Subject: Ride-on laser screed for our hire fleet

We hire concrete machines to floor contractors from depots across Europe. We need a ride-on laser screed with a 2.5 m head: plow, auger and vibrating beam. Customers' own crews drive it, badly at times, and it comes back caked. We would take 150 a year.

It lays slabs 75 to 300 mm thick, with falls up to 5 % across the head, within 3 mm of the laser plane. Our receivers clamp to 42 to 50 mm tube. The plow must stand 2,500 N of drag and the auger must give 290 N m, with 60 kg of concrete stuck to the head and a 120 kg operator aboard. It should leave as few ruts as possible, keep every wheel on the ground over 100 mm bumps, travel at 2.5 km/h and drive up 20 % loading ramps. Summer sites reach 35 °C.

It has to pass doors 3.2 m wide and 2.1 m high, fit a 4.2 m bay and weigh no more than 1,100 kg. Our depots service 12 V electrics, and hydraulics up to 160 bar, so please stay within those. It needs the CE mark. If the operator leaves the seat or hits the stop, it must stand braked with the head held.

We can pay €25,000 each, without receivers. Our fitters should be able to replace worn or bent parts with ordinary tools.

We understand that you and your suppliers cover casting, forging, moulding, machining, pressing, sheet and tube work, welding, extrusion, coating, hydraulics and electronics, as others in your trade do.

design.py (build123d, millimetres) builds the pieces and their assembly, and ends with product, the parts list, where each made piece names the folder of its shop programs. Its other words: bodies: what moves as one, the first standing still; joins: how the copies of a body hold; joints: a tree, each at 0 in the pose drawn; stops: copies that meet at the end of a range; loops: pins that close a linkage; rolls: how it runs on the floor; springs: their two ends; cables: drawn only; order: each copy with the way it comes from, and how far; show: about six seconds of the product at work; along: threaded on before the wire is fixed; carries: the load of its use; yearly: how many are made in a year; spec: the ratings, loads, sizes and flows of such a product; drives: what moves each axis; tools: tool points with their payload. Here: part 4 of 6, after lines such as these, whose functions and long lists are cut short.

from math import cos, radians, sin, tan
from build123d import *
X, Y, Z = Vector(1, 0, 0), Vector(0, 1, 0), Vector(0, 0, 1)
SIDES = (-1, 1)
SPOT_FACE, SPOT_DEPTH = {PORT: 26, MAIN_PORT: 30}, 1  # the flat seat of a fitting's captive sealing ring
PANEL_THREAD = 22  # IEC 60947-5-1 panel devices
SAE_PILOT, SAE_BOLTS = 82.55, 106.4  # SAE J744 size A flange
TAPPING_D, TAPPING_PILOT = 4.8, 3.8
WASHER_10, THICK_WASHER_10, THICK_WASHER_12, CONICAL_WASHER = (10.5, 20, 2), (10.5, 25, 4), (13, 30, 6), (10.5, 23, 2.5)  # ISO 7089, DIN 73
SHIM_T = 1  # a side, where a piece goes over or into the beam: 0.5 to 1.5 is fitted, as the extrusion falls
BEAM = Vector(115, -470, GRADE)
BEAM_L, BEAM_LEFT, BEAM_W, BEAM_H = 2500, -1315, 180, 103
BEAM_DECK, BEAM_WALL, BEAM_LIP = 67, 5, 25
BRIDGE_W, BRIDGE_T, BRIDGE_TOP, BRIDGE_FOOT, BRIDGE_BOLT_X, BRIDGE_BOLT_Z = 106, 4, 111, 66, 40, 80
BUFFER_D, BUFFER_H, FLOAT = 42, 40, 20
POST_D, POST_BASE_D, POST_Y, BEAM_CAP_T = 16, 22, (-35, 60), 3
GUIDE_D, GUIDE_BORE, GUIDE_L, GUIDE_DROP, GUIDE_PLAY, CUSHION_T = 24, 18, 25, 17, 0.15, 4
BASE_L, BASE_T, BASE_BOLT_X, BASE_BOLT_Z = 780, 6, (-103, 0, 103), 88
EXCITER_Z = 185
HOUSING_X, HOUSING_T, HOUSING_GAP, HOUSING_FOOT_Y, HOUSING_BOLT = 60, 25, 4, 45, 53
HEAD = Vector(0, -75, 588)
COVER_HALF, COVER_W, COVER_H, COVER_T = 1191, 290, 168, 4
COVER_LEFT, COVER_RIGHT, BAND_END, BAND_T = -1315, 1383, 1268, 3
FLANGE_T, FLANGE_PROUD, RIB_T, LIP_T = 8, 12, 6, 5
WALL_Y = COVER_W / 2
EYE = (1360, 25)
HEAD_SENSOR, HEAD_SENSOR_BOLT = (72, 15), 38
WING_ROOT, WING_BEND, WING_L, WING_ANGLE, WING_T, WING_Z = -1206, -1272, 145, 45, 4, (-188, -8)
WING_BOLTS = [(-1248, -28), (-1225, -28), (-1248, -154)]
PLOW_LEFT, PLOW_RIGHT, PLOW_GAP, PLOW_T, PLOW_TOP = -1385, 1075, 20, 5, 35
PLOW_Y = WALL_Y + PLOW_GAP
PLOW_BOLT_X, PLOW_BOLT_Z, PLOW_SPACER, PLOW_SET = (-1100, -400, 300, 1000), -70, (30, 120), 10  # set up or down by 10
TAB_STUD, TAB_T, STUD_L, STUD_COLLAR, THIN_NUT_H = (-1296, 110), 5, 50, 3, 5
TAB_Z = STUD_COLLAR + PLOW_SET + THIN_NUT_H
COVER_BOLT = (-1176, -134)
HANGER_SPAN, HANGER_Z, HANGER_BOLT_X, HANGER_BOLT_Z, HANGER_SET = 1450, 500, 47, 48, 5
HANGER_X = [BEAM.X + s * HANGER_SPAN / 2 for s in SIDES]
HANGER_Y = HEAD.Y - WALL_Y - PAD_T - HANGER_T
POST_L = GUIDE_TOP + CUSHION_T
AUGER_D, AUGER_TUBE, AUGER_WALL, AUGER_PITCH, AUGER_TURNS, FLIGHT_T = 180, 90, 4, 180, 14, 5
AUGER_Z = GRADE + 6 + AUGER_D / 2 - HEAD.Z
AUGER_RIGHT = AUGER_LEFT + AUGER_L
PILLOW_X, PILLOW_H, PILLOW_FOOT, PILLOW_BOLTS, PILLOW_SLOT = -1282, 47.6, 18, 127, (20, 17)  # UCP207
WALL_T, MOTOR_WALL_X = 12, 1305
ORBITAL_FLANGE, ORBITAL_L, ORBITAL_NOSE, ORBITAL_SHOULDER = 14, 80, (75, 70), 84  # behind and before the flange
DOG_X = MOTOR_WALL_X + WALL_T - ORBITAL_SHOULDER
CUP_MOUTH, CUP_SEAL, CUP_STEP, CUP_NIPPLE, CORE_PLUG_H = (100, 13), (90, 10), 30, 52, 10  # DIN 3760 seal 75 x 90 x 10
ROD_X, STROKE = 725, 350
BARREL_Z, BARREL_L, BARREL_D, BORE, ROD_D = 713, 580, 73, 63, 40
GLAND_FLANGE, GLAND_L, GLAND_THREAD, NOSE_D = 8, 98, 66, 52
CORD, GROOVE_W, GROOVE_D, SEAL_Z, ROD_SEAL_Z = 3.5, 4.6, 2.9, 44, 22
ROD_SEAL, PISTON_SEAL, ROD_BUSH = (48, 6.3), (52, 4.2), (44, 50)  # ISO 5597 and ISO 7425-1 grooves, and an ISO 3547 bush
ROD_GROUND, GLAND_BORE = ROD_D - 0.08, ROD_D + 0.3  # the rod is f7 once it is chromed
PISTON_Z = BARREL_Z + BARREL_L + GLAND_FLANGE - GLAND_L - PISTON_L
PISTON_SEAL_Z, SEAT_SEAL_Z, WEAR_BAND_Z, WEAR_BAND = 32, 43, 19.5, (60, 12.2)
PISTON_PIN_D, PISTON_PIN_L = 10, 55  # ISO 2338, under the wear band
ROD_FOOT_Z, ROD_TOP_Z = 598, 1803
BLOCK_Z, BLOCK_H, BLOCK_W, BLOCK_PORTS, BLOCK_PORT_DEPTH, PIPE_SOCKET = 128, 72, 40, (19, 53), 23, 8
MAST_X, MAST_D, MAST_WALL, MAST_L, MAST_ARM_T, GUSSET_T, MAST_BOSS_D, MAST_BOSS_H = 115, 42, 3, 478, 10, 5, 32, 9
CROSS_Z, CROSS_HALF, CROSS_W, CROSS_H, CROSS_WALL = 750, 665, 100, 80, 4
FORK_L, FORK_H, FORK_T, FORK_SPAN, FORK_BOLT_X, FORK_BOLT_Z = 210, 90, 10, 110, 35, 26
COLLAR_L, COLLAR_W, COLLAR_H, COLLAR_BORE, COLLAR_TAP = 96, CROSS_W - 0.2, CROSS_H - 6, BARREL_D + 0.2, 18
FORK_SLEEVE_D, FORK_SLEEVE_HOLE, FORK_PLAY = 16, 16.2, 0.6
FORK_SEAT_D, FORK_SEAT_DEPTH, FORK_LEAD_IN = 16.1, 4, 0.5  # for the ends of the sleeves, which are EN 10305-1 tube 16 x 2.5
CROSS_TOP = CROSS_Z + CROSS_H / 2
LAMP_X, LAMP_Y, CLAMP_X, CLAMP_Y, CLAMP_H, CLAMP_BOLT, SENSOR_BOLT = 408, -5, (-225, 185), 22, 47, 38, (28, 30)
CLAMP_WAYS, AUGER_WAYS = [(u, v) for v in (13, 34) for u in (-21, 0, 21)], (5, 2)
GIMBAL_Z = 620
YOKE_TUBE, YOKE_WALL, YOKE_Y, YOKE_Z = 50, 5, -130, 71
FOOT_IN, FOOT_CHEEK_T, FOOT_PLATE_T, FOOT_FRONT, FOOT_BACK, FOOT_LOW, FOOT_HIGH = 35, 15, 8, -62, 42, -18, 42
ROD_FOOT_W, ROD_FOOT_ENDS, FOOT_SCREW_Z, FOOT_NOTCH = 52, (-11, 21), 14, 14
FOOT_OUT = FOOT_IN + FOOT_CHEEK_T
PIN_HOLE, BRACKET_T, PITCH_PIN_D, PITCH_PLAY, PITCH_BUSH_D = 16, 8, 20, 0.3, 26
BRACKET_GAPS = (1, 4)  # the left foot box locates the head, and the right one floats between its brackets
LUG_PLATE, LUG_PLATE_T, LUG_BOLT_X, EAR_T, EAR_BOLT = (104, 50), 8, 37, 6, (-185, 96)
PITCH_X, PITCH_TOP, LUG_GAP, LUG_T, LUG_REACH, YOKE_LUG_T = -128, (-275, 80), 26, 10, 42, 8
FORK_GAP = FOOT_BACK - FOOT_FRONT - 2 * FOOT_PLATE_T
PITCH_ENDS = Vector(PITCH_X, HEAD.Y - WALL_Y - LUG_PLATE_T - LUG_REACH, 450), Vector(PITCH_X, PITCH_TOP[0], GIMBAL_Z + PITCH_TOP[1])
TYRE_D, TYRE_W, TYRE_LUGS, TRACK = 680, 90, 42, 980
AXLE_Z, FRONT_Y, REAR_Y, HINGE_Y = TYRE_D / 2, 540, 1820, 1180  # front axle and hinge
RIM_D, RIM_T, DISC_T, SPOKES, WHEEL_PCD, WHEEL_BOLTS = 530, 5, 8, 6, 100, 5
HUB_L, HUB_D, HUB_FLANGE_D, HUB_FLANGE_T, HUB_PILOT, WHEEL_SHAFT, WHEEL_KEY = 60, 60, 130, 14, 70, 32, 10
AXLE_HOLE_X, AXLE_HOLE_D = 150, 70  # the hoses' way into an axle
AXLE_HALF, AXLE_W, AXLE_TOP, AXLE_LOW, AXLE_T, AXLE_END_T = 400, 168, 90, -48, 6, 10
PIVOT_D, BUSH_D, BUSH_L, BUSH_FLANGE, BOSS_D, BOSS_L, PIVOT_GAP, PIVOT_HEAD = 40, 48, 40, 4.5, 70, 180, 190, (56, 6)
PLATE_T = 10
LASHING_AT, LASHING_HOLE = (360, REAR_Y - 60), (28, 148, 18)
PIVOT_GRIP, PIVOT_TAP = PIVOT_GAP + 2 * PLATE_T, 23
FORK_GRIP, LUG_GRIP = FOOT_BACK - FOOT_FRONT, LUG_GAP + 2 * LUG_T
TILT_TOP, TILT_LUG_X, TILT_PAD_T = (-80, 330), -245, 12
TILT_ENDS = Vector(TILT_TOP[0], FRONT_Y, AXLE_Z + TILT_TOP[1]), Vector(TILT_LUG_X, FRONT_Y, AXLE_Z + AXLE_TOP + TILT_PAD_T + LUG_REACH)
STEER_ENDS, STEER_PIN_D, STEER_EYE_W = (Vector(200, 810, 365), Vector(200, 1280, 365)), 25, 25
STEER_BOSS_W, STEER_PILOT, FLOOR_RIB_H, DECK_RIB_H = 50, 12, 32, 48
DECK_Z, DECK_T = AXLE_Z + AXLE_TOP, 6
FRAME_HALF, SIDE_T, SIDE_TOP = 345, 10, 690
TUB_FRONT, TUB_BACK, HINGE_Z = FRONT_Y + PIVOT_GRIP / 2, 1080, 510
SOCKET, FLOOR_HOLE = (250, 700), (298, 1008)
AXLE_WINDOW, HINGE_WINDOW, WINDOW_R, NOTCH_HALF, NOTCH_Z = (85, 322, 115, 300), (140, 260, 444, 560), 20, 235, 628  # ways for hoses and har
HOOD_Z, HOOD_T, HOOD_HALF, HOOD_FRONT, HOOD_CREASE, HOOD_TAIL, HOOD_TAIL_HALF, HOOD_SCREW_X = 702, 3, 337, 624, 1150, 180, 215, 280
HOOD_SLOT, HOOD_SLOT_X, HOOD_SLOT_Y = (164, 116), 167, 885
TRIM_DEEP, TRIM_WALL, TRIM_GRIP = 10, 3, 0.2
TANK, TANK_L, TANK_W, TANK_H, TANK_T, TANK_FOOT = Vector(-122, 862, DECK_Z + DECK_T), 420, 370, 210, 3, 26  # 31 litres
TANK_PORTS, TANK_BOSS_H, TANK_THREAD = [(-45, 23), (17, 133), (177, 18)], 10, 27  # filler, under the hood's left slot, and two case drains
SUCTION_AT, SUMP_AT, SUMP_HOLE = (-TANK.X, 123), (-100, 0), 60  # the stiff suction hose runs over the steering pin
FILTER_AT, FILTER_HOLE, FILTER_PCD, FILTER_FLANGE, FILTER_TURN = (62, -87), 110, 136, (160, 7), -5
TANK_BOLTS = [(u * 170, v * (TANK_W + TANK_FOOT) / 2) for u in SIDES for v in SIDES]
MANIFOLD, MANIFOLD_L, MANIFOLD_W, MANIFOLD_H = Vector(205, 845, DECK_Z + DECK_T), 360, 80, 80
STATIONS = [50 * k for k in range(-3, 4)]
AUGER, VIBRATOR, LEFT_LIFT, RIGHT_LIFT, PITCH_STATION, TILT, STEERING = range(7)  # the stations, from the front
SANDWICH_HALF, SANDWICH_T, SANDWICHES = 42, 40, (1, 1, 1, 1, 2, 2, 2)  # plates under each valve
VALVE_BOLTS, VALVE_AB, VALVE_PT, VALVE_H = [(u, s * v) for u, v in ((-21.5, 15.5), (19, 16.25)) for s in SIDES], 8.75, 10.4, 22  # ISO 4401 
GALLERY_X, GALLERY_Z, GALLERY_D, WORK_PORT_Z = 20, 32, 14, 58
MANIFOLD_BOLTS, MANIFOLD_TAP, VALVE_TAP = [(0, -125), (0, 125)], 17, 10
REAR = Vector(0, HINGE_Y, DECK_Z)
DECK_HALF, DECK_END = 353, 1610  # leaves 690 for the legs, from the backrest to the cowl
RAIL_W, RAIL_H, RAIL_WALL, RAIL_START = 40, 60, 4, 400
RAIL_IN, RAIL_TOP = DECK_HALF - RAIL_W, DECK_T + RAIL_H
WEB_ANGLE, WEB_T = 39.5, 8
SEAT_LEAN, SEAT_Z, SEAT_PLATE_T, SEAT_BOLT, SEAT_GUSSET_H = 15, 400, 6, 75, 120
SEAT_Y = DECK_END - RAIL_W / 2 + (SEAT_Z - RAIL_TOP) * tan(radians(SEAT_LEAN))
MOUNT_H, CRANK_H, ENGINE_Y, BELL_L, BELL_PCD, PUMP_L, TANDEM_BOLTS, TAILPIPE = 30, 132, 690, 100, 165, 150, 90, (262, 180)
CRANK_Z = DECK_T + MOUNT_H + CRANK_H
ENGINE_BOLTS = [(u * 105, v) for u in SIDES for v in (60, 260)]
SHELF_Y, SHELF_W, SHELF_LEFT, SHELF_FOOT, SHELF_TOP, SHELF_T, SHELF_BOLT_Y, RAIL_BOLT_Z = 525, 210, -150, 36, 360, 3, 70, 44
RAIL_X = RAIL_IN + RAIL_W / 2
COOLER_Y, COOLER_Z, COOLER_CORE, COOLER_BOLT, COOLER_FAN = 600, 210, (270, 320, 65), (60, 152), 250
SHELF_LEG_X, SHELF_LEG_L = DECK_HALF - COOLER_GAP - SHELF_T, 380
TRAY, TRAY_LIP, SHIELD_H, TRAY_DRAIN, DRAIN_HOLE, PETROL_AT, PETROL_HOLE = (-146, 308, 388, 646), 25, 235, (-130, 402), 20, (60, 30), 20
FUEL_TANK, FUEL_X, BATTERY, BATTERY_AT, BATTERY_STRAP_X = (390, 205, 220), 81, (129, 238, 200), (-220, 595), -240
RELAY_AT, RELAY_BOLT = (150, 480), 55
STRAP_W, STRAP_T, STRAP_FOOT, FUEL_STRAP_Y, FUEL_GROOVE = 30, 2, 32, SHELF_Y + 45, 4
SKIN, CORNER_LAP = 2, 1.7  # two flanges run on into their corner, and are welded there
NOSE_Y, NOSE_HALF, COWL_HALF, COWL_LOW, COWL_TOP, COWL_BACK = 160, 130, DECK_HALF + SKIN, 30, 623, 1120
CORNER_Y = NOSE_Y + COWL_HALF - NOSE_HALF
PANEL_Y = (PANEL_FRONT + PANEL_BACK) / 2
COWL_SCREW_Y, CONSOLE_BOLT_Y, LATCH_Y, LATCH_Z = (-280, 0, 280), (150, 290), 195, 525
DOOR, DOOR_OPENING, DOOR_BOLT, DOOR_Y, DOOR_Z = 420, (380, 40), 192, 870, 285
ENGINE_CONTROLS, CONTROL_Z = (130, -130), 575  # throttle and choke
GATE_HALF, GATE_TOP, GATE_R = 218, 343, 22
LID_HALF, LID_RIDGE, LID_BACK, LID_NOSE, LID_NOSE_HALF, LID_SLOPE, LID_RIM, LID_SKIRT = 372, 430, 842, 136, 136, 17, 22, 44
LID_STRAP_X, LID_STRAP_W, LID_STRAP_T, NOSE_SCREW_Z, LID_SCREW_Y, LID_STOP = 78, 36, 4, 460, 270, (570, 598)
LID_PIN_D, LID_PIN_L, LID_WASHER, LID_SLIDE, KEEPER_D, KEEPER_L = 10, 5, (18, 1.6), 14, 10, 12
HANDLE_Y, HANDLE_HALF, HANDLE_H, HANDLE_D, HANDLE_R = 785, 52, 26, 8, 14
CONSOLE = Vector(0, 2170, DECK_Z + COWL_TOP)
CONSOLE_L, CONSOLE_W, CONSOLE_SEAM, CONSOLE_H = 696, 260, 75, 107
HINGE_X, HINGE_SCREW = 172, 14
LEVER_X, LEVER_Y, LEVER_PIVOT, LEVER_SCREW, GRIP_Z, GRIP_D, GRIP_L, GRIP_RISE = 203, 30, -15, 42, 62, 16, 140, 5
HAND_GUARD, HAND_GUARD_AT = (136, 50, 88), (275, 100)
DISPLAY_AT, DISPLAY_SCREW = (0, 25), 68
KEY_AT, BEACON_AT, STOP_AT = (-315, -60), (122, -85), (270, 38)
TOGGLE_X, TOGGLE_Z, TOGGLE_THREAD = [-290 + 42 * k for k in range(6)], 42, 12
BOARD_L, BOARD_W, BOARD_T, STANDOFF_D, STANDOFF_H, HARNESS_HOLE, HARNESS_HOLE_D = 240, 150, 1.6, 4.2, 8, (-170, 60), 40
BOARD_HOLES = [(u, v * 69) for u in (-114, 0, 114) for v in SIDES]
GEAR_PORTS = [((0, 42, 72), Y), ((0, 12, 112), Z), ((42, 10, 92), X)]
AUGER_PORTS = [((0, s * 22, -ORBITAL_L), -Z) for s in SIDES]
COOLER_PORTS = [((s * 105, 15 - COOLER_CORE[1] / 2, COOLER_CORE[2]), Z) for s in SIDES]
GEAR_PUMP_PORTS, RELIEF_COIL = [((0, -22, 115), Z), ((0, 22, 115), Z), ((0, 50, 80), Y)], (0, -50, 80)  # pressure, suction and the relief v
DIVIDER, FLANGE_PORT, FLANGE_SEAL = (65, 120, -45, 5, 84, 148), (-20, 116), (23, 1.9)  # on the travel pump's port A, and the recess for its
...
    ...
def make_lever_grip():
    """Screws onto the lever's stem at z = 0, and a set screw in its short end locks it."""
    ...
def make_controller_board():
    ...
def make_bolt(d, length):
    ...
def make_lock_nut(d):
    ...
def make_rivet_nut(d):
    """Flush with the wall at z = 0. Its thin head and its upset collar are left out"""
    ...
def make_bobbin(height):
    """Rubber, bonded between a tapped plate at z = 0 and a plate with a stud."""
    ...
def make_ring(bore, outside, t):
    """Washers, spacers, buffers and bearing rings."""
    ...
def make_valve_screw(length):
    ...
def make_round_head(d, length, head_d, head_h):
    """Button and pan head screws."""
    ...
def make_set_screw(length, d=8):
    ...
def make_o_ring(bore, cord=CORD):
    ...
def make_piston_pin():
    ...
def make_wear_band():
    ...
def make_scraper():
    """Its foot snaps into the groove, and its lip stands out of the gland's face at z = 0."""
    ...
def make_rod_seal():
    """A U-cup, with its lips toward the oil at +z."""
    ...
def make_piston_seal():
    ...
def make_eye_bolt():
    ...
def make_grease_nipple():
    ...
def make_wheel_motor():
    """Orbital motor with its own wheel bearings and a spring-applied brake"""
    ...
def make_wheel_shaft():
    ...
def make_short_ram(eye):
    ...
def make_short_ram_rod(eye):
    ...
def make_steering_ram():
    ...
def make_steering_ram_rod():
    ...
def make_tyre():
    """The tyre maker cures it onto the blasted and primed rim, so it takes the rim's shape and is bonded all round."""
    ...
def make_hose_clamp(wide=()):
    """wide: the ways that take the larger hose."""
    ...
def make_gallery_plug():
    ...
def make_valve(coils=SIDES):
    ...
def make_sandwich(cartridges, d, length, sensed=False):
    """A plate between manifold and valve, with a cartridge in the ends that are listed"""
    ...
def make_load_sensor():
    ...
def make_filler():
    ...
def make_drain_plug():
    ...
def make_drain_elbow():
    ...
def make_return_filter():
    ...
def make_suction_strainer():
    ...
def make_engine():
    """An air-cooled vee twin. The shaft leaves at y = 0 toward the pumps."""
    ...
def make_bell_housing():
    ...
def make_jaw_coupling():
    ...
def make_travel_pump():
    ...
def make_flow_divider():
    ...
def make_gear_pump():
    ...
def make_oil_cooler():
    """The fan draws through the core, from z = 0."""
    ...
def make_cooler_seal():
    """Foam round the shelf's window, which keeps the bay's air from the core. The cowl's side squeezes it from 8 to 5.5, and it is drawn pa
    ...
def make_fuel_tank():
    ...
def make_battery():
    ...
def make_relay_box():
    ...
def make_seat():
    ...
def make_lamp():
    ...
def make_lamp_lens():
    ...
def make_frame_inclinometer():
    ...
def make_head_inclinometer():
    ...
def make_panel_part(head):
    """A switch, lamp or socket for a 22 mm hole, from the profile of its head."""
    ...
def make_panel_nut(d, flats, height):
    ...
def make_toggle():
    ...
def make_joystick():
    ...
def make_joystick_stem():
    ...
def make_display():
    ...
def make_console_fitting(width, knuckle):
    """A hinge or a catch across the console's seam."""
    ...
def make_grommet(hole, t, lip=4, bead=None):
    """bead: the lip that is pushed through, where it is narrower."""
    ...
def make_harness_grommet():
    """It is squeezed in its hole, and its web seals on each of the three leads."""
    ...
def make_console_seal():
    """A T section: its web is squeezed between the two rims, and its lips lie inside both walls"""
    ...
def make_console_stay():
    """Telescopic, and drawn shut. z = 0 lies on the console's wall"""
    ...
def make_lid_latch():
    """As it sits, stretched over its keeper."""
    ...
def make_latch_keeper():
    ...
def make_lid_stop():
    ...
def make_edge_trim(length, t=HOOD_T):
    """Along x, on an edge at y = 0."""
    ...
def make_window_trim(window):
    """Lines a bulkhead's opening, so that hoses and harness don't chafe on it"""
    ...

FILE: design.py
def make_slot_trim():
    (length, width), jaw = HOOD_SLOT, TRIM_WALL + TRIM_GRIP
    with BuildPart() as trim:
        for grow, z, t in ((TRIM_DEEP, -TRIM_WALL, jaw), (0, 0, HOOD_T), (TRIM_DEEP, HOOD_T - TRIM_GRIP, jaw)):
            with BuildSketch(Plane.XY.offset(z)):
                SlotOverall(length + 2 * grow, width + 2 * grow)
                SlotOverall(length - 2 * TRIM_WALL, width - 2 * TRIM_WALL, mode=Mode.SUBTRACT)
            extrude(amount=t)
    return trim.part


def make_gate_trim():
    foot, front = 180, Plane.XZ.offset(-CORNER_Y)
    with BuildPart() as trim:
        folded(Plane.XY.offset(foot), mirrored([(-COWL_HALF - 1, CORNER_Y - TRIM_WALL), (-NOSE_HALF - 1, NOSE_Y - TRIM_WALL)]), SKIN + 2 * TRIM_WALL, 1, GATE_TOP)
        plate(front, mirrored([(GATE_HALF + 10, foot), (GATE_HALF + 10, GATE_TOP + TRIM_DEEP, 28)]), CORNER_Y, Mode.INTERSECT)
        plate(front, mirrored([(GATE_HALF - 5, foot), (GATE_HALF - 5, GATE_TOP - TRIM_WALL, 18)]), CORNER_Y, Mode.SUBTRACT)
        with BuildPart(mode=Mode.SUBTRACT):
            folded(Plane.XY, mirrored([(TRIM_GRIP * 1.4 - COWL_HALF, CORNER_Y), (TRIM_GRIP * 0.4 - NOSE_HALF, NOSE_Y + TRIM_GRIP)]), SKIN - 2 * TRIM_GRIP, SKIN, COWL_TOP)
            plate(front, mirrored([(GATE_HALF - 1, 0), (GATE_HALF - 1, GATE_TOP, GATE_R - 4)]), CORNER_Y, Mode.SUBTRACT)
    return trim.part


# ---- Where the pieces stand ----

WHEELS = [(s, y) for y in (FRONT_Y, REAR_Y) for s in SIDES]
AUGER_AXIS = HEAD + Z * AUGER_Z
EXCITER = BEAM + Z * EXCITER_Z
CRANK = REAR + Vector(0, ENGINE_Y, CRANK_Z)
PANEL = CONSOLE + Z * CONSOLE_H
LIFTS = [at((s * ROD_X, 0, BARREL_Z), Z, X * -s) for s in SIDES]
WHEEL_MOTORS = [at((s * AXLE_HALF, y, AXLE_Z), X * s, Y * s) for s, y in WHEELS]
VIBRATOR_MOTOR = at(EXCITER + X * (HOUSING_X + HOUSING_T), X)
AUGER_MOTOR = at(AUGER_AXIS + X * (MOTOR_WALL_X + WALL_T), -X)
TRAVEL_PUMP, GEAR_PUMP = at(CRANK - Y * BELL_L, -Y), at(CRANK - Y * (BELL_L + PUMP_L), -Y)
RAMS = {"pitch": (*PITCH_ENDS, -X), "tilt": (*TILT_ENDS, Y), "steering": (*STEER_ENDS, Z)}
PITCH_RAM, TILT_RAM, STEERING_RAM = [at(a, b - a, pin) for a, b, pin in RAMS.values()]
TANK_TOPS = [TANK + Vector(u, v, TANK_H + TANK_BOSS_H) for u, v in TANK_PORTS]
FILTER_HEAD = at(TANK + Vector(*FILTER_AT, TANK_H + TANK_BOSS_H), Z, Y.rotate(Axis.Z, FILTER_TURN))
STRAINER_HEAD = at(TANK + Vector(*SUCTION_AT, TANK_H + TANK_BOSS_H), Z, Y)
DRAIN_HEADS = [at(top, Z, spout) for top, spout in zip(TANK_TOPS[1:], (Y, (1, -5, 0)))]
LIFT_FITTINGS = [lift * at((BARREL_D / 2 + BLOCK_W - SPOT_DEPTH, 0, BLOCK_Z + z), X) for lift in LIFTS for z in BLOCK_PORTS]
PITCH_FITTINGS = [PITCH_RAM * at((0, RAM_D / 2 + 8, z), Y, (lean, 0, 1)) for z, lean in zip(RAM_PORTS, (0.3, 0.05))]
AUGER_FITTINGS = [AUGER_MOTOR * at(mouth, way, (-3, -1, 0)) for mouth, way in AUGER_PORTS]
VIBRATOR_FITTINGS = [VIBRATOR_MOTOR * at(mouth, way, across) for (mouth, way), across in zip(GEAR_PORTS, (X, Y, Y))]
COOLER = Pos(REAR) * at((SHELF_LEG_X, COOLER_Y, COOLER_Z), -X, Z)
PUMP_FITTING = GEAR_PUMP * at(*GEAR_PUMP_PORTS[0], -Y)
COOLER_FITTINGS = [COOLER * at(mouth, way, -Y) for mouth, way in COOLER_PORTS]
GALLERY_FITTINGS = [Pos(MANIFOLD) * at((s * GALLERY_X, MANIFOLD_L / 2 - SPOT_DEPTH, GALLERY_Z), Y, Z) for s in SIDES]
# Each station's two elbows are aimed past their neighbours, by these angles above straight ahead
ELBOW_AIMS = [(0, 0), (25, 25), (25, 25), (25, 25), (-25, -25), (-25, -25), (135, -90)]
VALVE_FITTINGS = [{s: at(MANIFOLD + Vector(s * (MANIFOLD_W / 2 - SPOT_DEPTH), y, WORK_PORT_Z), X * s, (-Y).rotate(Axis.X, -aim)) for s, aim in zip(SIDES, aims)}
                  for y, aims in zip(STATIONS, ELBOW_AIMS)]
STACKS = [[Pos(MANIFOLD + Vector(0, y, MANIFOLD_H + k * SANDWICH_T)) for k in range(count + 1)] for y, count in zip(STATIONS, SANDWICHES)]
LOAD_SENSOR = STACKS[AUGER][0] * at(*LOAD_PORT[0])
CONTROLS = [Pos(REAR) * at((x, COWL_BACK, CONTROL_Z), Y) for x in ENGINE_CONTROLS]

if __name__ == "__main__":
    head, beam, rear, console, panel, tank, manifold = map(Pos, (HEAD, BEAM, REAR, CONSOLE, PANEL, TANK, MANIFOLD))
    yoke, hood = Pos(0, 0, GIMBAL_Z), Pos(0, 0, HOOD_Z)
    axles = [Pos(0, y, AXLE_Z) for y in (FRONT_Y, REAR_Y)]
    pivots = [at((0, FRONT_Y, AXLE_Z), -Y), at((0, HINGE_Y, HINGE_Z))]
    flip = Rot(180, 0, 0)
    wheels = [at((s * TRACK / 2, y, AXLE_Z), X * s) for s, y in WHEELS]
    glands = [lift * end for lift in LIFTS for end in (Pos(0, 0, -GLAND_FLANGE), Pos(0, 0, BARREL_L + GLAND_FLANGE) * flip)]
    pistons = [Pos(s * ROD_X, 0, PISTON_Z) for s in SIDES]
    masts = [at((s * ROD_X, 0, ROD_TOP_Z + MAST_BOSS_H), Z, X * s) for s in SIDES]
    hangers = [Pos(x, HANGER_Y, HANGER_Z) for x in HANGER_X]
    bridges = [beam * Pos(s * HANGER_SPAN / 2, 0, 0) for s in SIDES]
    posts = [bridge * Pos(0, y, BRIDGE_TOP) for bridge in bridges for y in POST_Y]
    housings = [at(EXCITER + X * s * HOUSING_X, X * s, Y * s) for s in SIDES]
    exciter = at(EXCITER, X, -Z)
    pillow, dog = at(AUGER_AXIS + X * PILLOW_X, -X), at(AUGER_AXIS + X * DOG_X, -X)
    jacks = [head * Pos(PILLOW_X, s * PILLOW_BOLTS / 2, 0) for s in SIDES]
    valves, cup = [stack[-1] for stack in STACKS], at(AUGER_AXIS + X * AUGER_RIGHT, X, -Y)
    doors = [rear * at((-COWL_HALF, DOOR_Y, DOOR_Z), -X), rear * at((0, COWL_BACK, DOOR_Z), Y)]
    ends, elbows = LIFT_FITTINGS + VIBRATOR_FITTINGS[:1], PITCH_FITTINGS + VIBRATOR_FITTINGS[1:] + [station[s] for s in SIDES for station in VALVE_FITTINGS[1:]]
    large_elbows = AUGER_FITTINGS + [VALVE_FITTINGS[AUGER][s] for s in SIDES] + COOLER_FITTINGS + [PUMP_FITTING]
    exciter_faces = [beam * at((x, s * BEAM_W / 2, BASE_BOLT_Z), Y * s) for s in SIDES for x in BASE_BOLT_X]
    levers = [panel * Pos(s * LEVER_X, LEVER_Y, 0) for s in SIDES]
    grips = [lever * at((0, 0, GRIP_Z), (X * -s).rotate(Axis.Y, s * GRIP_RISE), Z) for lever, s in zip(levers, SIDES)]
    lamps = [Pos(s * LAMP_X, LAMP_Y, CROSS_TOP) for s in SIDES]
    seams = [console * at((s * HINGE_X, -CONSOLE_W / 2, CONSOLE_SEAM), -Y) for s in SIDES] + [console * at((0, CONSOLE_W / 2, CONSOLE_SEAM), Y)]
    devices = [panel * Pos(*KEY_AT, 0), panel * Pos(*BEACON_AT, 0), console * at((STOP_AT[0], CONSOLE_W / 2, STOP_AT[1]), Y)]
    toggles = [console * at((x, CONSOLE_W / 2, TOGGLE_Z), Y) for x in TOGGLE_X]
    latch = rear * at((-COWL_HALF, PANEL_Y - LATCH_Y, LATCH_Z), -X, -Y)
    keeper, lid_stop = [rear * at((s * LID_HALF, *LID_STOP), X * s) for s in SIDES]
    lid_pins = [rear * at((s * LID_STRAP_X, LID_SCREW_Y, lid_under(LID_SCREW_Y)), LID_NORMAL) for s in SIDES]
    feet = [Pos(s * ROD_X, 0, GIMBAL_Z) for s in SIDES]
    steering_bosses = [Pos(end + Z * (STEER_EYE_W / 2 + 0.5)) for end in STEER_ENDS]
    rib_x = [STEER_ENDS[0].X + s * (STEER_BOSS_W + PLATE_T) / 2 for s in SIDES]
    hanger_faces = [at((x, HANGER_Y, z), -Y) for x, z in HANGER_BOLTS]
    plow_faces = [head * at((x, PLOW_Y + PLOW_T, PLOW_BOLT_Z), Y) for x in PLOW_BOLT_X]
    drive_faces = [at(AUGER_AXIS + Vector(MOTOR_WALL_X + WALL_T + ORBITAL_FLANGE, s * SAE_BOLTS / 2, 0), X) for s in SIDES]
    brackets = [yoke * Pos(s * ROD_X + u * (FOOT_OUT + gap + BRACKET_T / 2), 0, 0) for s, gap in zip(SIDES, BRACKET_GAPS) for u in SIDES]
    guides = [post * Pos(0, 0, BUFFER_H - GUIDE_DROP) for post in posts]
    tab, sump = head * Pos(*TAB_STUD, TAB_Z), tank * Pos(*SUMP_AT, 0) * flip
    stay = console * at((CONSOLE_L / 2 - SKIN, 0, 0), -X, -Y)
    pins = [(at((s * ROD_X, FOOT_FRONT, GIMBAL_Z), -Y), FORK_GRIP) for s in SIDES] + [(at(PITCH_ENDS[1] + X * FORK_GRIP / 2, X), FORK_GRIP)]
    pins += [(at(end + way * LUG_GRIP / 2, way), LUG_GRIP) for end, way in ((PITCH_ENDS[0], X), (TILT_ENDS[1], -Y))]
    pins += [(at(TILT_ENDS[0] - Y * PIVOT_GRIP / 2, -Y), PIVOT_GRIP)]
    shoulders = [place * flip * Pos(0, 0, grip - 0.5) for place, grip in pins]
    fork_bolts = [Vector(u, 0, CROSS_Z + v) for u, v in square(FORK_BOLT_X, FORK_BOLT_Z)]
    fork_face = CROSS_W / 2 + FORK_T

    # Bolts with a nut: the bolt's place, and the grip between head and nut
    through_bolts = [(at(p + Vector(ROD_X - FORK_SPAN, -fork_face - FORK_PLAY, 0), -Y), 2 * fork_face + FORK_PLAY) for p in fork_bolts]
    bridge_bolts = [(beam * at((x, s * (BEAM_W / 2 + SHIM_T + BRIDGE_T + CONICAL_WASHER[2]), BRIDGE_BOLT_Z), Y * s), CONICAL_WASHER[2] + BRIDGE_T + SHIM_T + BEAM_WALL + WASHER_10[2])
                    for x in BRIDGE_BOLTS for s in SIDES]
    float_bolts = [(post * Pos(0, 0, POST_L + 2.5), POST_L + 2.5 + BRIDGE_T) for post in posts]
    lug_bolts = [(head * at((x, -WALL_Y - LUG_PLATE_T, z), -Y), LUG_PLATE_T + COVER_T) for x, z in LUG_BOLTS]
    ear_bolts = [(yoke * at((PITCH_X + s * (FORK_GAP / 2 - EAR_T), *EAR_BOLT), X * -s), EAR_T + YOKE_LUG_T) for s in SIDES]
    cover_bolts = [(head * at((COVER_BOLT[0], -WALL_Y, COVER_BOLT[1]), -Y), COVER_T)]
    lid_screws = [(pin * Pos(0, 0, SKIN), SKIN + LID_PIN_L + LID_WASHER[1]) for pin in lid_pins]
    sensor_bolts = [(head * Pos(u, v, 4), 4 + COVER_T) for u, v in HEAD_SENSOR_BOLTS]
    tank_bolts = [(tank * Pos(u, v, TANK_T), TANK_T + DECK_T) for u, v in TANK_BOLTS]
    nose_screws = [(rear * at((s * LID_STRAP_X, NOSE_Y, NOSE_SCREW_Z), -Y), SKIN + LID_STRAP_T) for s in SIDES]
    wing_bolts = [(head * at((x, -WALL_Y - WING_T, z), -Y), WING_T + COVER_T) for x, z in WING_BOLTS]
    console_bolts = [(console * Pos(u, v, SKIN), 2 * SKIN) for u, v in CONSOLE_BOLTS]

    # Bolts in rivet nuts: the bolt's place, and what it clamps
    lamp_bolts = [(Pos(u, v, CROSS_TOP + 4), 4) for u, v in LAMP_BOLTS]
    case_bolts = [(Pos(u, v, CROSS_TOP + 4), 4) for u, v in SENSOR_BOLTS]
    clamp_bolts = [(Pos(u, v, CROSS_TOP + CLAMP_H), CLAMP_H) for u, v in CLAMP_BOLTS]
    cowl_bolts = [(rear * at((s * COWL_HALF, PANEL_Y + y, RAIL_BOLT_Z), X * s), SKIN) for s in SIDES for y in COWL_SCREW_Y]
    shelf_bolts = [(rear * Pos(u, v, RAIL_TOP + SHELF_T), SHELF_T) for u, v in SHELF_BOLTS] + [(rear * Pos(u, v, 0) * flip, DECK_T) for u, v in SHELF_FOOT_BOLTS]
    fuel_bolts = [(rear * Pos(u, v, SHELF_TOP + SKIN + STRAP_T), SKIN + STRAP_T) for u, v in FUEL_BOLTS]
    latch_bolts = [(latch * Pos(0, 0, 4), 4)]
    door_bolts = [(door * Pos(u, v, SKIN), SKIN) for door in doors for u, v in square(DOOR_BOLT, DOOR_BOLT)]

    def placed(piece, places):
        return [place * piece for place in places]

    def heads(bolts):
        return [place for place, _ in bolts]

    def nuts(bolts):
        return [place * Pos(0, 0, -grip) * flip for place, grip in bolts]

    def rivet_nuts(bolts):
        return [place * Pos(0, 0, -grip) for place, grip in bolts]

    m6x12, m6x16, m8x16, m8x20 = make_bolt(6, 12), make_bolt(6, 16), make_bolt(8, 16), make_bolt(8, 20)
    m10x20, m10x25, m12x20, m12x25, m12x30 = make_bolt(10, 20), make_bolt(10, 25), make_bolt(12, 20), make_bolt(12, 25), make_bolt(12, 30)
    nut6, nut8, nut10, washer12, valve = make_lock_nut(6), make_lock_nut(8), make_lock_nut(10), make_ring(13, 24, 2.5), make_valve()
    button, tapping = make_round_head(6, 12, 10.5, 3.3), make_round_head(TAPPING_D, 13, 9.1, 4)
    m10x30, washer10, knob = make_bolt(10, 30), make_ring(*WASHER_10), make_panel_part([(15, 0), (15, 8), (6, 8), (6, 22), (19, 22, 2), (19, 36, 4)])

    assembly = Compound(children=[
        # Front frame
        *placed(make_side_plate(), [Pos(s * (FRAME_HALF + SIDE_T / 2), 0, 0) for s in SIDES]),  # Side plate
        *placed(make_axle_bulkhead(), [Pos(0, FRONT_Y + s * (PIVOT_GAP + PLATE_T) / 2, AXLE_Z) for s in SIDES]),  # Axle bulkhead
        Pos(0, TUB_BACK, 0) * make_hinge_bulkhead(),  # Hinge bulkhead-1
        Pos(0, 0, DECK_Z) * make_tub_floor(),  # Tub floor-1
        *placed(make_hinge_lug(), [Pos(0, HINGE_Y, HINGE_Z + z) for z in (-PIVOT_GRIP / 2, PIVOT_GAP / 2)]),  # Hinge lug
        *placed(make_tilt_boss(), [at(TILT_ENDS[0] + Y * s * FORK_GAP / 2, Y * s) for s in SIDES]),  # Tilt boss
        *placed(make_steering_boss(), steering_bosses),  # Steering boss
        *placed(make_floor_rib(), [Pos(x, 0, DECK_Z) for x in rib_x]),  # Floor rib
        Pos(0, 0, CROSS_Z) * make_cross_beam(),  # Cross beam-1
        *placed(make_fork_sleeve(), [at(p + Vector(ROD_X - FORK_SPAN, CROSS_W / 2 + FORK_SEAT_DEPTH, 0), -Y) for p in fork_bolts]),  # Fork sleeve
        *placed(make_fork_plate(), [at((x, s * (CROSS_W + FORK_T) / 2 - play * (s < 0), CROSS_Z), Z * -s) for x, play in ((-ROD_X, 0), (ROD_X - FORK_SPAN, FORK_PLAY)) for s in SIDES]),  # Fork plate
        *placed(make_rivet_nut(8), rivet_nuts(lamp_bolts + cowl_bolts + shelf_bolts)),  # Rivet nut
        *placed(make_rivet_nut(6), rivet_nuts(case_bolts + clamp_bolts + fuel_bolts + latch_bolts + door_bolts)),  # Small rivet nut
        *placed(make_grommet(AXLE_HOLE_D, AXLE_T), [axle * Pos(AXLE_HOLE_X, 0, AXLE_TOP - AXLE_T) for axle in axles] + [Pos(*FLOOR_HOLE, DECK_Z)]),  # Hose grommet
        *placed(make_window_trim(AXLE_WINDOW), [at((0, FRONT_Y + (s * (PIVOT_GAP + PLATE_T) + PLATE_T) / 2, AXLE_Z), -Y) for s in SIDES]),  # Axle window trim
        at((0, TUB_BACK + PLATE_T, 0), -Y) * make_window_trim(HINGE_WINDOW),  # Hinge window trim-1
        at((0, TUB_BACK, NOTCH_Z), Y) * make_edge_trim(2 * NOTCH_HALF - 30, PLATE_T),  # Notch trim-1
        # Tilt and steering pivots
        *placed(make_pivot_boss(), pivots),  # Pivot boss
        *placed(make_pivot_bush(), [pivot * end * Pos(0, 0, -BOSS_L / 2) for pivot in pivots for end in (Pos(), flip)]),  # Pivot bush
        *placed(make_pivot_pin(), [pivot * flip * Pos(0, 0, -PIVOT_GRIP / 2) for pivot in pivots]),  # Pivot pin
        *placed(make_end_cap(), [pivot * flip * Pos(0, 0, PIVOT_GRIP / 2) for pivot in pivots] + [wheel * Pos(0, 0, DISC_T / 2) for wheel in wheels]),  # End cap
        *placed(m12x25, [pivot * flip * Pos(0, 0, PIVOT_GRIP / 2 + PIVOT_HEAD[1]) for pivot in pivots] + [wheel * Pos(0, 0, DISC_T / 2 + PIVOT_HEAD[1]) for wheel in wheels]),  # Cap bolt
        *placed(make_grease_nipple(), [pivot * at((0, -BOSS_D / 2, 0), -Y) for pivot in pivots] + [cup * at((0, AUGER_TUBE / 2, CUP_NIPPLE), Y)]),  # Grease nipple
        axles[0] * Pos(TILT_LUG_X, 0, AXLE_TOP) * make_tilt_pad(),  # Tilt pad-1

        *placed(make_ram_lug(), [at(TILT_ENDS[1] + Y * s * (LUG_GAP + LUG_T) / 2, -Y) for s in SIDES] + [at(PITCH_ENDS[0] + X * s * (LUG_GAP + LUG_T) / 2, X, Z) for s in SIDES]),  # Ram lug
        TILT_RAM * make_short_ram(WIDE_EYE),  # Tilt cylinder-1
        at(TILT_ENDS[1], TILT_ENDS[0] - TILT_ENDS[1], Y) * make_short_ram_rod(NARROW_EYE),  # Tilt cylinder rod-1
        STEERING_RAM * make_steering_ram(),  # Steering cylinder-1
        at(STEER_ENDS[1], STEER_ENDS[0] - STEER_ENDS[1], Z) * make_steering_ram_rod(),  # Steering cylinder rod-1
        *placed(make_steering_pin(), [boss * Pos(0, 0, STEER_PILOT) for boss in steering_bosses]),  # Steering pin
        *placed(make_fork_pin(), shoulders[:3]),  # Fork pin
        *placed(make_lug_pin(), shoulders[3:5]),  # Lug pin
        *placed(make_tilt_pin(), shoulders[5:]),  # Tilt pin
        *placed(washer12, nuts(pins)),  # Pin washer
        *placed(make_lock_nut(12), [place * Pos(0, 0, 2.5) for place in nuts(pins)]),  # Pin nut
        # Axles and wheels
        *placed(make_axle_beam(), axles),  # Axle beam
        *placed(make_axle_end(), WHEEL_MOTORS),  # Axle end
        *placed(make_lashing_ear(), [at((s * LASHING_AT[0], LASHING_AT[1], DECK_Z), Z, X * s) for s in SIDES]),  # Lashing ear
        *placed(make_wheel_motor(), WHEEL_MOTORS),  # Wheel motor
        *placed(make_wheel_shaft(), [at((s * AXLE_HALF, y, AXLE_Z), X * s) for s, y in WHEELS]),  # Wheel motor shaft
        *placed(m12x25, [motor * Pos(u, v, AXLE_END_T) for motor in WHEEL_MOTORS for u, v in circle_of(SAE_BOLTS, 4, 45)]),  # Motor bolt
        *placed(make_wheel_hub(), [wheel * Pos(0, 0, DISC_T / 2 - HUB_L) for wheel in wheels]),  # Wheel hub
        *placed(make_wheel_disc(), wheels),  # Wheel disc
        *placed(make_wheel_rim(), wheels),  # Wheel rim
        *placed(make_tyre(), wheels),  # Tyre
        *placed(m12x20, [wheel * Pos(u, v, DISC_T / 2) for wheel in wheels for u, v in circle_of(WHEEL_PCD, WHEEL_BOLTS)]),  # Wheel bolt
        # Oil tank, valves and hood
        tank * make_tank_base(),  # Tank base-1
        tank * make_tank_shell(),  # Tank shell-1
        *placed(make_tank_end(), [tank * Pos(s * (TANK_L + TANK_T) / 2, 0, 0) for s in SIDES]),  # Tank end
        *placed(make_tank_boss(), [Pos(top - Z * TANK_BOSS_H) for top in TANK_TOPS] + [sump]),  # Tank boss
        STRAINER_HEAD * Pos(0, 0, -TANK_BOSS_H) * make_suction_boss(),  # Suction boss-1
        FILTER_HEAD * Pos(0, 0, -TANK_BOSS_H) * make_filter_ring(),  # Filter ring-1
        sump * Pos(0, 0, TANK_BOSS_H) * make_drain_plug(),  # Drain plug-1
        *placed(make_drain_elbow(), DRAIN_HEADS),  # Drain elbow
        Pos(TANK_TOPS[0]) * make_filler(),  # Filler-1
        FILTER_HEAD * make_return_filter(),  # Return filter-1
        *placed(m8x16, [FILTER_HEAD * Pos(u, v, FILTER_FLANGE[1]) for u, v in circle_of(FILTER_PCD, 4, 45)]),  # Filter bolt
        STRAINER_HEAD * make_suction_strainer(),  # Suction strainer-1
        *placed(m8x20, heads(tank_bolts)),  # Tank bolt
        *placed(nut8, nuts(tank_bolts)),  # Tank nut
        manifold * make_manifold(),  # Manifold-1
        *placed(m10x20, [manifold * Pos(u, v, -DECK_T) * flip for u, v in MANIFOLD_BOLTS]),  # Manifold bolt
        *placed(make_gallery_plug(), [manifold * at((s * GALLERY_X, SPOT_DEPTH - MANIFOLD_L / 2, GALLERY_Z), -Y) for s in SIDES]),  # Gallery plug
        STACKS[AUGER][0] * make_sandwich([1], 24, 10, sensed=True),  # Compensator plate-1
        LOAD_SENSOR * make_load_sensor(),  # Load sensor-1
        STACKS[VIBRATOR][0] * make_sandwich([1], 24, 10),  # Regulator plate-1
        *placed(make_sandwich(SIDES, 20, 3), [STACKS[k][-2] for k in (LEFT_LIFT, RIGHT_LIFT, PITCH_STATION, STEERING)]),  # Check plate
        *placed(make_sandwich(SIDES, 22, 40), [STACKS[k][0] for k in (PITCH_STATION, TILT, STEERING)]),  # Relief plate
        STACKS[TILT][1] * make_sandwich([1], *LOCK_COIL),  # Lock plate-1
        *placed(valve, [valves[k] for k in (LEFT_LIFT, RIGHT_LIFT, PITCH_STATION, STEERING)]),  # Cylinder valve
        valves[TILT] * valve,  # Float valve-1
        valves[AUGER] * valve,  # Motor valve-1
        valves[VIBRATOR] * make_valve([1]),  # Vibrator valve-1
        *placed(make_valve_screw(70), [station * Pos(u, v, VALVE_H) for station in valves[:PITCH_STATION] for u, v in VALVE_BOLTS]),  # Valve screw
        *placed(make_valve_screw(110), [station * Pos(u, v, VALVE_H) for station in valves[PITCH_STATION:] for u, v in VALVE_BOLTS]),  # Long valve screw
        hood * make_hood(),  # Hood-1
        *placed(button, [hood * Pos(u, v, HOOD_T) for u, v in HOOD_SCREWS]),  # Hood screw
        hood * Pos(0, HOOD_FRONT, 0) * make_edge_trim(2 * HOOD_HALF + 2 * TRIM_WALL),  # Front trim-1
        *placed(make_edge_trim(HOOD_CREASE - HOOD_FRONT - TRIM_DEEP), [hood * at((s * HOOD_HALF, (HOOD_FRONT + TRIM_DEEP + HOOD_CREASE) / 2, 0), Z, Y * s) for s in SIDES]),  # Side trim
        *placed(make_slot_trim(), [hood * Pos(s * HOOD_SLOT_X, HOOD_SLOT_Y, 0) for s in SIDES]),  # Slot trim
        # On the cross beam
        *placed(make_lamp(), lamps),  # Lamp
        *placed(make_lamp_lens(), lamps),  # Lamp lens
        *placed(m8x20, heads(lamp_bolts)),  # Lamp bolt
        Pos(0, 0, CROSS_TOP) * make_frame_inclinometer(),  # Frame inclinometer-1
        Pos(HEAD + Vector(*HEAD_SENSOR)) * make_head_inclinometer(),  # Head inclinometer-1
        *placed(m6x16, heads(case_bolts + sensor_bolts)),  # Sensor bolt
        *placed(nut6, nuts(sensor_bolts)),  # Sensor nut
        Pos(CLAMP_X[0], CLAMP_Y, CROSS_TOP) * make_hose_clamp(AUGER_WAYS),  # Mixed hose clamp-1
        Pos(CLAMP_X[1], CLAMP_Y, CROSS_TOP) * make_hose_clamp(),  # Hose clamp-1
        *placed(make_bolt(6, 60), heads(clamp_bolts)),  # Clamp bolt
        *placed(make_panel_part([(14, 0), (14, 5), (11, 5), (11, 22, 1)]), [at((s * (FRAME_HALF + SIDE_T), *SOCKET), X * s) for s in SIDES]),  # Receiver socket
        # Rear frame and power unit
        rear * make_deck(),  # Deck-1
        *placed(make_deck_rib(), [rear * Pos(x, 0, 0) for x in rib_x]),  # Deck rib
        *placed(make_rail(), [rear * Pos(s * RAIL_X, 0, DECK_T + RAIL_H / 2) for s in SIDES]),  # Rail
        *placed(make_rail_cap(), [rear * Pos(s * RAIL_X, RAIL_START, DECK_T) for s in SIDES]),  # Rail cap
        rear * Pos(0, DECK_END - RAIL_W / 2, DECK_T + RAIL_H / 2) * make_tail_tube(),  # Tail tube-1
        *placed(make_spine_web(), [rear * Rot(0, 0, -s * WEB_ANGLE) for s in SIDES]),  # Spine web
        rear * Pos(0, DECK_END - RAIL_W / 2, RAIL_TOP) * Rot(-SEAT_LEAN, 0, 0) * make_seat_post(),  # Seat post-1
        *placed(make_seat_gusset(), [rear * Pos(s * (RAIL_H + SEAT_PLATE_T) / 2, DECK_END - RAIL_W / 2, 0) for s in SIDES]),  # Seat gusset
        rear * Pos(0, SEAT_Y, SEAT_Z) * make_seat_plate(),  # Seat plate-1
        rear * Pos(0, SEAT_Y, SEAT_Z + SEAT_PLATE_T) * make_seat(),  # Seat-1
        *placed(m8x20, [rear * Pos(u, SEAT_Y + v, SEAT_Z) * flip for u, v in square(SEAT_BOLT, SEAT_BOLT)]),  # Seat bolt
        *placed(make_bobbin(MOUNT_H), [rear * Pos(u, ENGINE_Y + v, DECK_T) for u, v in ENGINE_BOLTS]),  # Engine mount
        Pos(CRANK) * make_engine(),  # Engine-1
        *placed(make_bolt(10, 16), [rear * Pos(u, ENGINE_Y + v, 0) * flip for u, v in ENGINE_BOLTS]),  # Engine bolt
        at(CRANK, -Y) * make_jaw_coupling(),  # Jaw coupling-1
        at(CRANK, -Y) * make_bell_housing(),  # Bell housing-1
        *placed(m10x25, [at(CRANK, -Y) * Pos(u, v, 12) for u, v in circle_of(BELL_PCD, 4, 45)]),  # Bell bolt
        TRAVEL_PUMP * make_travel_pump(),  # Travel pump-1
        *placed(m12x30, [TRAVEL_PUMP * Pos(u, v, 14) for u, v in circle_of(SAE_BOLTS, 2)]),  # Pump bolt
        TRAVEL_PUMP * make_flow_divider(),  # Flow divider-1
        TRAVEL_PUMP * at((DIVIDER[0] + FLANGE_SEAL[1] / 2, *FLANGE_PORT), X) * make_o_ring(18, 2.5),  # Divider seal-1
        *placed(make_bolt(8, 70), [TRAVEL_PUMP * at((DIVIDER[1], y, z), X) for y, z in DIVIDER_BOLTS]),  # Divider bolt
        GEAR_PUMP * make_gear_pump(),  # Gear pump-1
        *placed(m10x25, [GEAR_PUMP * Pos(u, v, 10) for u, v in circle_of(TANDEM_BOLTS, 2)]),  # Tandem bolt
        rear * Pos(*BATTERY_AT, DECK_T) * make_battery_tray(),  # Battery tray-1
        rear * Pos(*BATTERY_AT, DECK_T + STRAP_T) * make_battery(),  # Battery-1
        rear * Pos(BATTERY_STRAP_X, BATTERY_AT[1], DECK_T) * Rot(0, 0, 90) * make_battery_strap(),  # Battery strap-1
        rear * Pos(*RELAY_AT, DECK_T) * make_relay_box(),  # Relay box-1
        rear * make_tank_shelf(),  # Tank shelf-1
        *placed(m8x20, heads(shelf_bolts)),  # Shelf bolt
        COOLER * make_oil_cooler(),  # Oil cooler-1
        *placed(m6x12, [COOLER * Pos(u, v, -SHELF_T) * flip for u, v in square(*COOLER_BOLT)]),  # Cooler bolt
        COOLER * Pos(0, 0, -SHELF_T) * flip * make_cooler_seal(),  # Cooler seal-1
        rear * Pos(0, 0, SHELF_TOP) * make_fuel_tray(),  # Fuel tray-1
        rear * at((PETROL_AT[0], TRAY[3] + SKIN, SHELF_TOP + PETROL_AT[1]), Y) * make_grommet(PETROL_HOLE, SKIN, lip=2),  # Petrol grommet-1
        rear * Pos(*TRAY_DRAIN, 0) * make_grommet(DRAIN_HOLE, DECK_T, bead=1),  # Drain grommet-1
        rear * Pos(FUEL_X, SHELF_Y, SHELF_TOP + SKIN) * make_fuel_tank(),  # Fuel tank-1
        rear * Pos(FUEL_X, FUEL_STRAP_Y, SHELF_TOP + SKIN) * make_fuel_strap(),  # Fuel strap-1
        *placed(m6x12, [rear * Pos(p) for p in on_z(BATTERY_BOLTS, DECK_T + STRAP_T) + on_z(RELAY_BOLTS, DECK_T + 4)]),  # Strap bolt
        *placed(m6x16, heads(fuel_bolts)),  # Fuel strap bolt
        # Cowl
        rear * make_cowl_prow(),  # Cowl prow-1
        rear * Pos(-COWL_HALF, PANEL_Y, 0) * make_door_side(),  # Door side-1
        rear * Pos(COWL_HALF, PANEL_Y, 0) * make_cowl_side(),  # Cowl side-1
        rear * make_cowl_back(),  # Cowl back-1
        *placed(m8x16, heads(cowl_bolts)),  # Cowl bolt
        *placed(make_service_door(), doors),  # Service door
        *placed(m6x16, heads(door_bolts)),  # Door bolt
        CONTROLS[0] * knob,  # Throttle control-1
        CONTROLS[1] * knob,  # Choke control-1
        rear * make_gate_trim(),  # Gate trim-1
        *placed(make_lid_strap(), [rear * Pos(s * LID_STRAP_X, 0, 0) for s in SIDES]),  # Lid strap
        rear * make_lid(),  # Lid-1
        rear * Pos(0, HANDLE_Y, COWL_TOP + SKIN) * make_lid_handle(),  # Lid handle-1
        *placed(make_round_head(6, 16, 10.5, 3.3), heads(nose_screws)),  # Nose screw
        *placed(make_ring(6.2, LID_PIN_D, LID_PIN_L), [pin * flip for pin in lid_pins]),  # Lid pin
        *placed(make_ring(6.4, *LID_WASHER), [pin * flip * Pos(0, 0, LID_PIN_L) for pin in lid_pins]),  # Lid washer
        *placed(make_round_head(6, 20, 10.5, 3.3), heads(lid_screws)),  # Lid screw
        latch * make_lid_latch(),  # Lid latch-1
        *placed(m6x16, heads(latch_bolts)),  # Latch bolt
        keeper * make_latch_keeper(),  # Latch keeper-1
        lid_stop * make_lid_stop(),  # Lid stop-1
        *placed(nut6, nuts([*nose_screws, (keeper, SKIN), (lid_stop, SKIN), *lid_screws])),  # Lid nut
        # Console
        console * make_console_box(),  # Console box-1
        *placed(m6x16, heads(console_bolts)),  # Console bolt
        *placed(nut6, nuts(console_bolts)),  # Console nut
        *placed(make_ring(3, STANDOFF_D, STANDOFF_H), [console * Pos(u, v, 0) for u, v in BOARD_HOLES]),  # Standoff
        console * Pos(0, 0, STANDOFF_H) * make_controller_board(),  # Controller board-1
        *placed(make_round_head(3, 6, 5.6, 2.4), [console * Pos(u, v, STANDOFF_H + BOARD_T) for u, v in BOARD_HOLES]),  # Board screw
        console * Pos(*HARNESS_HOLE, 0) * make_harness_grommet(),  # Grommet-1
        *placed(make_toggle(), toggles),  # Toggle switch
        *placed(make_panel_nut(TOGGLE_THREAD, 14, 3), toggles),  # Toggle nut
        console * make_console_top(),  # Console top-1
        console * Pos(0, 0, CONSOLE_SEAM) * make_console_seal(),  # Console seal-1
        stay * make_console_stay(),  # Console stay-1
        *placed(button, [stay * Pos(eye - Z * SKIN) * flip for eye in STAY_EYES]),  # Stay screw
        *placed(make_hand_guard(), [panel * Pos(s * HAND_GUARD_AT[0], HAND_GUARD_AT[1], 0) for s in SIDES]),  # Hand guard
        *placed(make_joystick(), levers),  # Joystick
        *placed(make_joystick_stem(), levers),  # Joystick stem
        *placed(make_lever_grip(), grips),  # Lever grip
        *placed(make_set_screw(6, 5), [grip * Pos(0, 0, -10.2) * flip for grip in grips]),  # Grip screw
        panel * Pos(*DISPLAY_AT, 0) * make_display(),  # Display-1
        *placed(tapping, [panel * Pos(u, v, 5) for u, v in PANEL_SCREWS]),  # Panel screw
        devices[0] * make_panel_part([(15, 0), (15, 6), (10, 6), (10, 10), (12, 10), (12, 28, 3)]),  # Key switch-1
        devices[1] * make_panel_part([(29, 0), (29, 10), (22, 18, 3)]),  # Warning lamp-1
        devices[2] * make_panel_part([(15, 0), (15, 10), (11, 10), (11, 18), (20, 18), (20, 30, 4)]),  # Stop button-1
        *placed(make_panel_nut(PANEL_THREAD, 27, 6), nuts([(device, SKIN) for device in devices + CONTROLS])),  # Panel nut
        *placed(make_console_fitting(40, 7), seams[:2]),  # Console hinge
        seams[2] * make_console_fitting(24, 12),  # Console catch-1
        *placed(tapping, [seam * Pos(0, s * HINGE_SCREW, 2) for seam in seams for s in SIDES]),  # Hinge screw
        # Elevation cylinders and masts
        *placed(make_barrel(), LIFTS),  # Barrel
        *placed(make_barrel_collar(), [Pos(s * ROD_X, 0, CROSS_Z) for s in SIDES]),  # Barrel collar
        *placed(make_port_block(), [lift * Pos(BARREL_D / 2, 0, BLOCK_Z) for lift in LIFTS]),  # Port block
        *placed(make_long_pipe(), LIFTS),  # Long pipe
        *placed(make_short_pipe(), LIFTS),  # Short pipe
        *placed(make_gland(), glands),  # Gland
        *placed(make_o_ring(BORE - 6), [gland * Pos(0, 0, SEAL_Z) for gland in glands]),  # Bore seal
        *placed(make_piston_seal(), [piston * Pos(0, 0, PISTON_SEAL_Z) for piston in pistons]),  # Piston seal
        *placed(make_wear_band(), [piston * Pos(0, 0, WEAR_BAND_Z) for piston in pistons]),  # Wear band
        *placed(make_o_ring(ROD_D - 1), [piston * Pos(0, 0, SEAT_SEAL_Z) for piston in pistons]),  # Seat seal
        *placed(make_rod_seal(), [gland * Pos(0, 0, ROD_SEAL_Z) for gland in glands]),  # Rod seal
        *placed(make_ring(ROD_D, ROD_BUSH[0] + 0.06, ROD_BUSH[1]), [gland * Pos(0, 0, GLAND_L - ROD_BUSH[1] - 0.5) for gland in glands]),  # Rod bush
        *placed(make_scraper(), glands),  # Scraper
        *placed(make_piston(), pistons),  # Piston
        *placed(make_lift_rod(), pistons),  # Lift rod
        *placed(make_piston_pin(), [piston * at((0, -PISTON_PIN_L / 2, WEAR_BAND_Z), Y) for piston in pistons]),  # Piston pin
        *placed(m10x25, [at(p + Vector(-ROD_X, s * fork_face, 0), Y * s) for s in SIDES for p in fork_bolts]),  # Collar bolt
        *placed(make_trunnion(), [at((ROD_X, s * COLLAR_BORE / 2, CROSS_Z), Y * s) for s in SIDES]),  # Trunnion
        *placed(make_bolt(10, 140), heads(through_bolts)),  # Fork bolt
        *placed(nut10, nuts(through_bolts)),  # Fork nut
        *placed(make_mast_arm(), masts),  # Mast arm
        *placed(make_mast_boss(), [mast * Pos(0, 0, -MAST_BOSS_H) for mast in masts]),  # Mast boss

        *placed(make_mast_tube(), [mast * Pos(MAST_X, 0, 0) for mast in masts]),  # Mast tube
        *placed(make_mast_gusset(), [mast * Pos(MAST_X - MAST_D / 2, 0, 0) for mast in masts]),  # Mast gusset
        *placed(make_mast_knob(), [mast * Pos(0, 0, MAST_ARM_T) * flip for mast in masts]),  # Mast knob
        # Lower cross member
        yoke * Pos(0, YOKE_Y, YOKE_Z) * make_yoke_tube(),  # Yoke tube-1
        *placed(make_inner_cheek(), [yoke * Pos(s * (ROD_X - FOOT_IN - FOOT_CHEEK_T / 2), 0, 0) for s in SIDES]),  # Inner cheek
        *placed(make_outer_cheek(), [yoke * Pos(s * (ROD_X + FOOT_IN + FOOT_CHEEK_T / 2), 0, 0) for s in SIDES]),  # Outer cheek
        *placed(make_foot_plate(), [yoke * Pos(s * ROD_X, y, 0) for s in SIDES for y in (FOOT_FRONT, FOOT_BACK - FOOT_PLATE_T)]),  # Foot plate
        *placed(make_rod_foot(), feet),  # Rod foot
        *placed(make_set_screw(25, 6), [foot * at((0, -ROD_GROUND / 2 - 25, FOOT_SCREW_Z), -Y) for foot in feet]),  # Foot screw
        *placed(make_yoke_lug(), [yoke * Pos(PITCH_X + s * (FORK_GAP + YOKE_LUG_T) / 2, 0, 0) for s in SIDES]),  # Yoke lug
        *placed(make_yoke_ear(), [yoke * Pos(PITCH_X + s * (FORK_GAP - EAR_T) / 2, 0, 0) for s in SIDES]),  # Yoke ear
        *placed(make_bolt(8, 25), heads(ear_bolts)),  # Ear bolt
        *placed(nut8, nuts(ear_bolts)),  # Ear nut
        *placed(make_pitch_pin(), [yoke * at((s * ROD_X + u * FOOT_OUT, 0, 0), X * -u) for s in SIDES for u in SIDES]),  # Pitch pin
        PITCH_RAM * make_short_ram(NARROW_EYE),  # Pitch cylinder-1
        at(PITCH_ENDS[1], PITCH_ENDS[0] - PITCH_ENDS[1], X) * make_short_ram_rod(WIDE_EYE),  # Pitch cylinder rod-1
        # Auger cover, plow and wing
        head * make_auger_cover(),  # Auger cover-1
        *placed(make_cover_flange(), [head * Pos(s * (COVER_HALF + FLANGE_T / 2), 0, 0) for s in SIDES]),  # Cover flange
        head * make_cover_rib(),  # Cover rib-1
        *placed(make_cover_web(), [head * Pos(x, 0, 0) for x in COVER_WEB_X]),  # Cover web
        head * make_short_brace(),  # Short brace-1
        head * make_long_brace(),  # Long brace-1
        *placed(m6x16, heads(cover_bolts)),  # Cover bolt
        *placed(nut6, nuts(cover_bolts)),  # Cover nut
        Pos(PITCH_ENDS[0] + Y * (LUG_REACH + LUG_PLATE_T)) * make_lug_plate(),  # Lug plate-1
        *placed(m10x25, heads(lug_bolts)),  # Lug bolt
        *placed(nut10, nuts(lug_bolts)),  # Lug nut
        head * make_left_housing(),  # Left housing-1
        head * make_right_housing(),  # Right housing-1
        head * make_housing_band(),  # Housing band-1
        head * Pos(COVER_LEFT - LIP_T, 0, 0) * make_end_lip(),  # End lip-1
        head * Pos(MOTOR_WALL_X, 0, 0) * make_motor_wall(),  # Motor wall-1
        *placed(make_pivot_bracket(), brackets),  # Pivot bracket
        *placed(make_pitch_bush(), [bracket * at((-BRACKET_T / 2, 0, 0), X) for bracket in brackets]),  # Pitch bush
        head * Pos(*EYE, 0) * make_eye_bolt(),  # Eye bolt-1
